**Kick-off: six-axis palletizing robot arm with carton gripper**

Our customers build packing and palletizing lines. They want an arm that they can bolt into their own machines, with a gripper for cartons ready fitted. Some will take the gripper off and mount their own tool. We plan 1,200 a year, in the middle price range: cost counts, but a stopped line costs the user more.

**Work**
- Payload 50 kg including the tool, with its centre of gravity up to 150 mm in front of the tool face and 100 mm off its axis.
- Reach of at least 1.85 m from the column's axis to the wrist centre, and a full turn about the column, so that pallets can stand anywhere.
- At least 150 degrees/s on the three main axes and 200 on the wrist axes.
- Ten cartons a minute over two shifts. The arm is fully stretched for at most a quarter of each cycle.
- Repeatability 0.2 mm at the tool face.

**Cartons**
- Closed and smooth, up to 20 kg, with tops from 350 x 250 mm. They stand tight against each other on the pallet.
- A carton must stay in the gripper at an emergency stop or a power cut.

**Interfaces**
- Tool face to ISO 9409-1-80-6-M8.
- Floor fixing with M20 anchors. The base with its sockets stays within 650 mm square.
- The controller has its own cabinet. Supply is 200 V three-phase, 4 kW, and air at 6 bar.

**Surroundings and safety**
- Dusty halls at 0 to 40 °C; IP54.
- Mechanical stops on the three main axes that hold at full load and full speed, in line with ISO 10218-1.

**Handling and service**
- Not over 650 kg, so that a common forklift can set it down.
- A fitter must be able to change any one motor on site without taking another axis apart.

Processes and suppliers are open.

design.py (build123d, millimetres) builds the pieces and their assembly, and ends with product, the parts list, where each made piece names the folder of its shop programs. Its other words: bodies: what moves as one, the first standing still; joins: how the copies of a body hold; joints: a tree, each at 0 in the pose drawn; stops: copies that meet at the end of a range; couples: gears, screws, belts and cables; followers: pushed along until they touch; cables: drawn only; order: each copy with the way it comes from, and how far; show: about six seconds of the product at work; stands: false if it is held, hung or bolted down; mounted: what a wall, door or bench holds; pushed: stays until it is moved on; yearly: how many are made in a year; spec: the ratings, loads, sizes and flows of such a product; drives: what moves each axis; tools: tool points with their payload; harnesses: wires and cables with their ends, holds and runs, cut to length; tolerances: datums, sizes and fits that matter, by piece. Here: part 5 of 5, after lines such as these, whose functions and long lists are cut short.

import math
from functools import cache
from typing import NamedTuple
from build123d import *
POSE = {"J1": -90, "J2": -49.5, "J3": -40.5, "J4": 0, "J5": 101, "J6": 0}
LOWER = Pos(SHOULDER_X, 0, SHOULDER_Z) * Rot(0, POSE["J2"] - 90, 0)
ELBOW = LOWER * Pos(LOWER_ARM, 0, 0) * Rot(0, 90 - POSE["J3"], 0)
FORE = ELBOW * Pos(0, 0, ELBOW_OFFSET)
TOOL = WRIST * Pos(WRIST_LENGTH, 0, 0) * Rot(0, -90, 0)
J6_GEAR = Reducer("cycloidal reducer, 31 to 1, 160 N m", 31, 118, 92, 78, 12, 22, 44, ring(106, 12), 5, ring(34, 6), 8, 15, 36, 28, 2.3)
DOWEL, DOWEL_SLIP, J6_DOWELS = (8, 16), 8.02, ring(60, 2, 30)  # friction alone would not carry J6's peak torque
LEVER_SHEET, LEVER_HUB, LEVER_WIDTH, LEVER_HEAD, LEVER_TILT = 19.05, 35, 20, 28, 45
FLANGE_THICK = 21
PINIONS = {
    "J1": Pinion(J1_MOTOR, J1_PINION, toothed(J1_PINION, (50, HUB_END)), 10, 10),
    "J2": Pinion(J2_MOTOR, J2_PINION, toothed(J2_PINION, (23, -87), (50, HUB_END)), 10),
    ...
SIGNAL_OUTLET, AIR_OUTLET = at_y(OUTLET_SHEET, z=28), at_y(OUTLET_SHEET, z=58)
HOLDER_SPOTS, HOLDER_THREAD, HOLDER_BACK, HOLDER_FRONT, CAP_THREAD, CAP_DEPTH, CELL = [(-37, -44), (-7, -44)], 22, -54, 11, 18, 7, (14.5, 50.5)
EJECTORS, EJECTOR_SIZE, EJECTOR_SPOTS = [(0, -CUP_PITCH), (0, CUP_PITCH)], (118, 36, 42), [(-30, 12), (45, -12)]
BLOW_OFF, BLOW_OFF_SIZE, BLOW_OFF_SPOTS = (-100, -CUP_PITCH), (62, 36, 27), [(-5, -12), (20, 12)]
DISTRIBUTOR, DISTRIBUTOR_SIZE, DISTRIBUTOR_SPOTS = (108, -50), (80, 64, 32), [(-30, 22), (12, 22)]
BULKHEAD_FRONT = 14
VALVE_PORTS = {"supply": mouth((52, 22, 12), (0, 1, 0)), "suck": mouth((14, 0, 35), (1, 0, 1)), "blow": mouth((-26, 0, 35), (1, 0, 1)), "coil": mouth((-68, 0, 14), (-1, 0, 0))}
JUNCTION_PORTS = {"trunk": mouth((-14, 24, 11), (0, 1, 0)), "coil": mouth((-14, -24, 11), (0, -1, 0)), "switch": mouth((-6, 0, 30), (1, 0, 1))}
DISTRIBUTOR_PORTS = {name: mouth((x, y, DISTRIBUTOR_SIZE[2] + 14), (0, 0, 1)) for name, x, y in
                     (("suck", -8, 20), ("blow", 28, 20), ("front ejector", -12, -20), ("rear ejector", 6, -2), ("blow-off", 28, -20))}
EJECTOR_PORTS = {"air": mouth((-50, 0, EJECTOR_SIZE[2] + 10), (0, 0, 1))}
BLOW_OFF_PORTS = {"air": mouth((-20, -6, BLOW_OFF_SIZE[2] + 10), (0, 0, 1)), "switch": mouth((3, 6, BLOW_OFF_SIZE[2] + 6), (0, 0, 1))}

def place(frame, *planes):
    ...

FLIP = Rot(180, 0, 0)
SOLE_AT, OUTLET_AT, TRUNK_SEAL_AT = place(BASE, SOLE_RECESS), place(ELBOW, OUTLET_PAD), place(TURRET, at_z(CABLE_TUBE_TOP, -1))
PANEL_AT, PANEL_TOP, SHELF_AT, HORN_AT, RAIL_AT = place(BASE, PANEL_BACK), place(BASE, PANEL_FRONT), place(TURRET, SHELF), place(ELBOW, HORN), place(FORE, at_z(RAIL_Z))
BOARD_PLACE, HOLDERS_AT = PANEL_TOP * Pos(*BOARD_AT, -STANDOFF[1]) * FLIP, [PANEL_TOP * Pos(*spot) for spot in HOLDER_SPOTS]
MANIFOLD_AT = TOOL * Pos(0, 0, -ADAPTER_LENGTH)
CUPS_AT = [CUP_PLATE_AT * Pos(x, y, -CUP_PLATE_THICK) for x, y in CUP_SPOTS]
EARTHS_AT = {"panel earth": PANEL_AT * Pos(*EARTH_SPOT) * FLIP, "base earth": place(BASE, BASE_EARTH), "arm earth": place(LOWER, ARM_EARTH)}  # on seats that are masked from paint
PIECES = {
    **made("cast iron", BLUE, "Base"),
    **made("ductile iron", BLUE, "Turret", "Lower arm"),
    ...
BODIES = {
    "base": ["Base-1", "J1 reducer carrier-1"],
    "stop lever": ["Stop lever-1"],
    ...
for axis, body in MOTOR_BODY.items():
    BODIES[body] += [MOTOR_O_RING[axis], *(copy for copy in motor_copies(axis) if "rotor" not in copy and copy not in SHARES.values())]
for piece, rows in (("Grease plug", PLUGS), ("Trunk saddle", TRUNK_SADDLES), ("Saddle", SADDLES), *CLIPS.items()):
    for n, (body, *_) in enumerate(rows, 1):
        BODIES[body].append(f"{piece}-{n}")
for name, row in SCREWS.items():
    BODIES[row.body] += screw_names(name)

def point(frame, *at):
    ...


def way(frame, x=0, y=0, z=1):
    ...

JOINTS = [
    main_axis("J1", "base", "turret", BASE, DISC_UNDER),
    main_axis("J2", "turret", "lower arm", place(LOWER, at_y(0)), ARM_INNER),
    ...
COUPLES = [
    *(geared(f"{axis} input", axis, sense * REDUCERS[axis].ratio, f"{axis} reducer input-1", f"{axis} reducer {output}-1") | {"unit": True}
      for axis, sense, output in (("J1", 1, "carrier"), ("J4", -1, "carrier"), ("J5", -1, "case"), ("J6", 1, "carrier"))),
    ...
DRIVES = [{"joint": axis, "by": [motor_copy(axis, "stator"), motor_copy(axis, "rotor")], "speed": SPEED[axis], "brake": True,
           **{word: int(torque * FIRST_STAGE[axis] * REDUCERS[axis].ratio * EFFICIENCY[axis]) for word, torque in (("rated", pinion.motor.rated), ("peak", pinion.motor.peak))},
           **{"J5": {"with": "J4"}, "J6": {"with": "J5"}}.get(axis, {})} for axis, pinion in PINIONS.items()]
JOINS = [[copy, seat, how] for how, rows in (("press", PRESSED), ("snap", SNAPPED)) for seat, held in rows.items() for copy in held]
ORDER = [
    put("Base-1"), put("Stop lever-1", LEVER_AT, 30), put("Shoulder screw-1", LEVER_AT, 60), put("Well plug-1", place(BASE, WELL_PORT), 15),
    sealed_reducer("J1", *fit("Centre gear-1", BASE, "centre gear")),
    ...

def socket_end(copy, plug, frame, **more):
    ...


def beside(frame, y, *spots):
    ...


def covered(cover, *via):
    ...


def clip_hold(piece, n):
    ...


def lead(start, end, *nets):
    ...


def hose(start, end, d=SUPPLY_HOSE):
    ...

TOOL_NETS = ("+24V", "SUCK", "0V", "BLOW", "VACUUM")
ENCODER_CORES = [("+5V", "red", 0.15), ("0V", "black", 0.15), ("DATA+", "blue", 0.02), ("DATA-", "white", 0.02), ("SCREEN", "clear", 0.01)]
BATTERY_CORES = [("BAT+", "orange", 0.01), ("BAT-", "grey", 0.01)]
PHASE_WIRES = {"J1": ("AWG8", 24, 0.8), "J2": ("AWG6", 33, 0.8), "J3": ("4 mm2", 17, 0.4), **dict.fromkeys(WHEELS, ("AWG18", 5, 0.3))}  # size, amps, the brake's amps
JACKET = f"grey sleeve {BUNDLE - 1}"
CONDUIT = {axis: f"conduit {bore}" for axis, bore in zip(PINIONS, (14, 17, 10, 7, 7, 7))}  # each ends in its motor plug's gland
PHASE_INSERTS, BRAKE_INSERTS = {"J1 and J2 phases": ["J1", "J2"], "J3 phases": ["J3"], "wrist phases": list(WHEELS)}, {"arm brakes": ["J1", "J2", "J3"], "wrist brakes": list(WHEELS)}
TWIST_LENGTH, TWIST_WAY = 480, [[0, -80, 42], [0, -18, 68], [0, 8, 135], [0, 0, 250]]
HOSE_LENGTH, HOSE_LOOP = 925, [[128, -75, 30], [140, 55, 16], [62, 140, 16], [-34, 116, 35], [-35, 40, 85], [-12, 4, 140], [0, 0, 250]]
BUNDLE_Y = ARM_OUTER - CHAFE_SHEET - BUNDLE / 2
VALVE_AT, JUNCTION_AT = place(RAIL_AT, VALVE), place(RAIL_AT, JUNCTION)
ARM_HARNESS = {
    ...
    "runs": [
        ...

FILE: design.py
        ["encoders", 120, "jackets"], ["backup", 125, [60, -232, 85], "jackets"], ["jackets", 66, "base"], ["signals", 180, [15, -222, 125], [3, -230, 68], "base"],
        ["base", TWIST_LENGTH, *TWIST_WAY, "seal"], ["air", 125, [28, -225, 72], "hose clip", HOSE_LENGTH, *HOSE_LOOP, "seal"],
        covered("sleeve", "seal", 172, [2, 18, 412], [14, 65, 415], "turret"), covered("sleeve", "turret", 51, "breakout"),
        covered(CONDUIT["J1"], "breakout", 260, [-10, 225, 420], [-100, 200, 425], "J1 power"), ["breakout", 320, [-10, 215, 450], [-50, 160, 560], "J1 encoder"],
        covered(CONDUIT["J2"], "breakout", 180, [5, 235, 420], "J2 power"), ["breakout", 230, [25, 260, 410], [48, 305, 470], "J2 encoder"],
        covered(JACKET, "breakout", 470, [-25, 245, 385], [-130, 255, 360], [-225, 180, 325], "saddle 1"),
        covered(JACKET, "saddle 1", 465, [-268, -60, 318], [-275, -165, 350], [-230, -245, 388], "saddle 2"),
        covered(JACKET, "saddle 2", 540, *beside(LOWER, BUNDLE_Y - 8, (85, 250), (22, 194), (-34, 118), (-4, 38), (98, 5)), "saddle 3"),
        covered(JACKET, "saddle 3", 280, "saddle 4"), ["saddle 3", 190, "arm earth"],
        covered(JACKET, "saddle 4", 625, *beside(LOWER, BUNDLE_Y - 8, (579, 35), (672, 95), (772, 114), (848, 52), (858, -46)), "saddle 5"),
        covered(JACKET, "saddle 5", 575, point(ELBOW, 230, -270, 115), point(ELBOW, 278, -230, 185), point(ELBOW, 305, -150, 245), point(ELBOW, 300, -65, 300), point(ELBOW, 245, -10, 335), "saddle 6"),
        *(covered(CONDUIT[axis], "saddle 6", 250, point(ELBOW, 60, 30 * side, 335), f"{axis} power") for axis, side in (("J5", -1), ("J6", 1))),
        *(["saddle 6", 300, point(ELBOW, 40, 12 * side, 335), point(ELBOW, -50, 12 * side, 315), f"{axis} encoder"] for axis, side in (("J5", -1), ("J6", 1))),
        covered(CONDUIT["J4"], "saddle 6", 400, point(ELBOW, 60, 45, 340), point(ELBOW, 30, 105, 280), point(ELBOW, 10, 105, 190), "J4 power"),
        ["saddle 6", 420, point(ELBOW, 45, 40, 340), point(ELBOW, -30, 110, 295), point(ELBOW, -115, 100, 240), "J4 encoder"],
        covered(CONDUIT["J3"], "saddle 6", 560, point(ELBOW, 55, 50, 350), point(ELBOW, -20, 150, 260), point(ELBOW, -95, 195, 120), "J3 power"),
        ["saddle 6", 560, point(ELBOW, 55, 50, 355), point(ELBOW, -15, 175, 265), point(ELBOW, -85, 238, 120), "J3 encoder"],
        ["saddle 6", 330, point(ELBOW, 70, 25, 350), point(ELBOW, 50, 90, 360), point(ELBOW, 75, 145, 325), "air outlet"],
        ["saddle 6", 265, point(ELBOW, 70, 30, 340), point(ELBOW, 62, 85, 335), "signal outlet"],
    ],
    "wires": [
        *([f"{axis} {phase}", f"{end}.{4 * n + pin}", f"{axis} power.{pin}", f"{PHASE_WIRES[axis][0]} PTFE flex 600 V black", PHASE_WIRES[axis][1]]
          for end, axes in PHASE_INSERTS.items() for n, axis in enumerate(axes) for pin, phase in enumerate("UVW", 1)),
        *(["PE", f"{end}.{4 * n + 4}", f"{axis} power.4", f"{PHASE_WIRES[axis][0]} PTFE flex 600 V green-yellow"] for end, axes in PHASE_INSERTS.items() for n, axis in enumerate(axes)),
        *([f"{axis} {net}", f"{end}.{2 * n + pin}", f"{axis} power.{4 + pin}", f"AWG20 PTFE flex 600 V {colour}", PHASE_WIRES[axis][2]]
          for end, axes in BRAKE_INSERTS.items() for n, axis in enumerate(axes) for pin, (net, colour) in enumerate((("brake+", "red"), ("brake-", "blue")), 1)),
        *(["PE", f"frame to {earth}.1", f"{earth}.1", f"{PHASE_WIRES[axis][0]} PTFE flex 600 V green-yellow"] for earth, axis in zip(EARTHS_AT, ("J2", "J2", "J3"))),
        *([f"{axis} {net}", f"encoders.{6 * n + pin}", f"jackets.{7 * n + pin}", f"0.25 mm2 {colour}", amps] for n, axis in enumerate(PINIONS) for pin, (net, colour, amps) in enumerate(ENCODER_CORES, 1)),
        *([net, f"backup.{n + 1 + 6 * k}", f"jackets.{7 * n + 6 + k}", f"0.25 mm2 {colour}", amps] for n in range(len(PINIONS)) for k, (net, colour, amps) in enumerate(BATTERY_CORES)),
    ],
    "cables": [
        *({"kind": "3x2x0.25 screened robot cable", "d": 5, "from": "jackets", "to": f"{axis} encoder",
           "cores": [[net if "BAT" in net else f"{axis} {net}", str(7 * n + pin), str(pin), colour, amps] for pin, (net, colour, amps) in enumerate(ENCODER_CORES + BATTERY_CORES, 1)]}
          for n, axis in enumerate(PINIONS)),
        lead("signals", "signal outlet", *TOOL_NETS),
        hose("air", "air outlet"),
    ],
}
# Both loops have the slack to wind once round the forearm either way
FOREARM_LINES = {
    "name": "Forearm lines",
    "after": "Junction box-1",
    "ends": {
        "air": socket_end("Air inlet-2", "fitting", place(OUTLET_AT, AIR_OUTLET.offset(BULKHEAD_FRONT))),
        "signals": socket_end("Signal socket-2", "M12 5", place(OUTLET_AT, SIGNAL_OUTLET.offset(BULKHEAD_FRONT))),
        "valve": socket_end("Solenoid valve-1", "fitting", place(VALVE_AT, VALVE_PORTS["supply"])),
        "junction": socket_end("Junction box-1", "M12 5", place(JUNCTION_AT, JUNCTION_PORTS["trunk"]), exit=way(FORE, -1, 0, 0.4)),
    },
    "holds": {f"{line} on {body}": clip_hold(piece, n) for line, piece in (("hose", "Hose clip"), ("lead", "Lead clip")) for n, body in enumerate(("elbow", "forearm"), 1)},
    "runs": [
        ["air", 258, point(ELBOW, 100, 145, 175), point(ELBOW, 180, 75, 130), "hose on elbow"], ["signals", 220, point(ELBOW, 100, 115, 140), point(ELBOW, 160, 60, 95), "lead on elbow"],
        ["hose on elbow", 870, [-200, 50, 1185], [-94, 58, 1115], [33, 65, 1078], [145, 72, 1105], [195, 78, 1200], [170, 80, 1283], [110, 72, 1355], "hose on forearm", 99, "valve"],
        ["lead on elbow", 800, [-230, 45, 1135], [-115, 80, 1045], [10, 100, 1120], [20, 85, 1300], "lead on forearm", 185, point(RAIL_AT, 630, 56, 35), "junction"],
    ],
    "cables": [lead("signals", "junction", *TOOL_NETS), hose("air", "valve")],
}
DISTRIBUTOR_AT, BLOW_OFF_AT = MANIFOLD_AT * Pos(*DISTRIBUTOR), MANIFOLD_AT * Pos(*BLOW_OFF)
TOOL_LOOP = [(-25, 135, 80), (-55, 170, 30), (-5, 190, -20), (55, 140, -70)]  # just enough slack for J6's two turns; its spiral wrap keeps it above the cups


def tool_hose(port, copy, mouth, length, *spots):
    return {"name": f"Hose to {port}", "ends": {"block": socket_end("Air distributor-1", "fitting", place(DISTRIBUTOR_AT, DISTRIBUTOR_PORTS[port])), "unit": socket_end(copy, "fitting", mouth)},
            "runs": [["block", length, *(point(MANIFOLD_AT, *spot) for spot in spots), "unit"]], "cables": [hose("block", "unit", 6)]}


HARNESSES = [
    ARM_HARNESS,
    FOREARM_LINES,
    *({"name": f"Battery lead {n}", "after": "Battery holder-2",
       "ends": {"holder": socket_end(f"Battery holder-{n}", "lead", at * Pos(0, 0, HOLDER_BACK) * FLIP), "board": {"board": "Battery board-1", "ref": f"J{n}", "keyed": "label; either socket serves either cell"}},
       "runs": [["holder", length, point(at, 45, 14, HOLDER_BACK - 16), "board"]],
       "wires": [[net, "holder.1", "board.1", "AWG24 red", 0.01], ["BAT-", "holder.2", "board.2", "AWG24 black", 0.01]]}
      for n, (at, net, length) in enumerate(zip(HOLDERS_AT, ("CELL_A", "CELL_B"), (135, 130)), 1)),
    {"name": "Valve lead",
     "ends": {"junction": socket_end("Junction box-1", "M8 4", place(JUNCTION_AT, JUNCTION_PORTS["coil"]), exit=way(FORE, -1, 0, 0)),
              "coils": socket_end("Solenoid valve-1", "M8 4", place(VALVE_AT, VALVE_PORTS["coil"]), exit=way(FORE, 0, -1, 0))},
     "runs": [["junction", 235, point(RAIL_AT, 620, -48, 6), point(RAIL_AT, 540, -58, 2), "coils"]], "cables": [lead("junction", "coils", "+24V", "SUCK", "0V", "BLOW")]},
    {"name": "Tool lines",
     "ends": {**{f"valve {port}": socket_end("Solenoid valve-1", "fitting", place(VALVE_AT, VALVE_PORTS[port])) for port in ("suck", "blow")},
              **{f"tool {port}": socket_end("Air distributor-1", "fitting", place(DISTRIBUTOR_AT, DISTRIBUTOR_PORTS[port])) for port in ("suck", "blow")},
              "junction": socket_end("Junction box-1", "M8 4", place(JUNCTION_AT, JUNCTION_PORTS["switch"])),
              "switch": socket_end("Blow-off valve-1", "M8 4", place(BLOW_OFF_AT, BLOW_OFF_PORTS["switch"]))},
     "holds": {name: clip_hold("P-clip", n) for n, name in enumerate(("forearm", "wrist", "tool"), 1)},
     "runs": [["valve suck", 205, point(RAIL_AT, 665, 12, 62), point(RAIL_AT, 742, 28, 36), "forearm"], ["valve blow", 245, point(RAIL_AT, 660, 8, 72), "forearm"], ["junction", 105, "forearm"],
              covered("ties", "forearm", 390, point(FORE, 860, 60, 50), point(FORE, 930, 160, 20), point(FORE, 1000, 190, 25), "wrist"),
              covered("spiral", "wrist", 595, *(point(TOOL, *spot) for spot in TOOL_LOOP), "tool"),
              ["tool", 190, point(MANIFOLD_AT, 62, 10, 50), point(MANIFOLD_AT, 72, -12, 100), "tool suck"],
              ["tool", 250, point(MANIFOLD_AT, 70, 10, 60), point(MANIFOLD_AT, 102, -10, 125), "tool blow"],
              ["tool", 340, point(MANIFOLD_AT, 60, -20, 55), point(MANIFOLD_AT, 0, -62, 120), point(MANIFOLD_AT, -75, -65, 120), "switch"]],
     "cables": [hose("valve suck", "tool suck", 8), hose("valve blow", "tool blow", 6), lead("junction", "switch", "+24V", None, "0V", "VACUUM")]},
    tool_hose("front ejector", "Ejector-1", place(MANIFOLD_AT * Pos(*EJECTORS[0]), EJECTOR_PORTS["air"]), 275, (88, -85, 110), (22, -92, 148), (-45, -85, 110)),
    tool_hose("rear ejector", "Ejector-2", place(MANIFOLD_AT * Pos(*EJECTORS[1]), EJECTOR_PORTS["air"]), 290, (112, -25, 95), (60, 55, 112), (-25, 75, 95)),
    tool_hose("blow-off", "Blow-off valve-1", place(BLOW_OFF_AT, BLOW_OFF_PORTS["air"]), 385, (115, -88, 115), (8, -104, 155), (-100, -88, 115)),
]

CELL_LEAD = {"d": 7, "finish": "black rubber",
             "through": [["elbow", point(ELBOW, 90, 40, 325), way(ELBOW, -1, 0, 0)], ["elbow", [-620, 100, 1405], [-1, 0.15, -0.5]], ["elbow", [-735, 100, 1260], [-0.2, 0, -1]],
                         ["elbow", [-700, 70, 1000], [0.1, 0, -1]], ["base", [-575, 60, 240], [0.35, 0, -1]], ["base", [-420, 60, 4], [1, 0, 0]]]}

def reach(turn, lean, elbow, spin, seconds, roll=0):
    level = 90 - POSE["J5"] - (POSE["J2"] + lean) + (POSE["J3"] + elbow)
    return {"move": {"J1": turn, "J2": lean, "J3": elbow, "J4": roll, "J5": level, "J6": spin}, "seconds": seconds}


product = {
    "name": "Six-axis carton-handling robot, 50 kg",
    "yearly": 1200,
    "pieces": PIECES,
    "bodies": BODIES,
    "joins": JOINS,
    "joints": JOINTS,
    "couples": COUPLES,
    "followers": [{"joint": "stop lever", "between": ["Stop lever-1", "Stop pin-1"], "pushed": True}],
    "stops": [{"joint": "stop lever", "at": end, "between": ["Stop lever-1", "Base-1"]} for end in (0, 2 * LEVER_TILT)],
    "drives": DRIVES,
    "tools": [{"on": "Tool flange-1", "at": point(TOOL, 0, 0, 0), "payload_kg": 50}],
    "harnesses": HARNESSES,
    "cables": [CELL_LEAD],
    "order": ORDER,
    # The dowel holes are placed from the pilot that centres their reducer
    "tolerances": {
        "Tool flange": {"datums": [[J6_GEAR.carrier / 2 - 3, 0, FLANGE_THICK], [J6_GEAR.carrier / 2, 0, FLANGE_THICK + 1.5]],
                        "features": [{"at": [*spot, FLANGE_THICK - 4], "size": "H7", "position": 0.04} for spot in J6_DOWELS]},
    },
    "show": [reach(110, 55, 35, 0, 1.5), reach(110, 80, 28, 20, 0.8, roll=20), reach(110, 58, 42, 20, 0.7), reach(-65, 58, 42, -160, 2), reach(-65, 100, 32, -180, 1),
             reach(-65, 60, 40, -180, 0.7), {"move": dict.fromkeys(POSE, 0), "seconds": 1.3}],
    "stands": False,
    "mounted": ["Base-1"],
    # The flow's 0.8 bar is a vacuum, below the room's air
    "spec": {"grams": 557000, "volts": 200, "watts": 4000, "ip": 54, "mates": [["Tool flange-1", "PCD 80"]],
             "flows": [{"of": "air", "bar": 0.8, "in": point(CUPS_AT[0], 0, 0, 0), "out": point(MANIFOLD_AT, *EJECTORS[0], -1), "bore": 3.5}]},
}
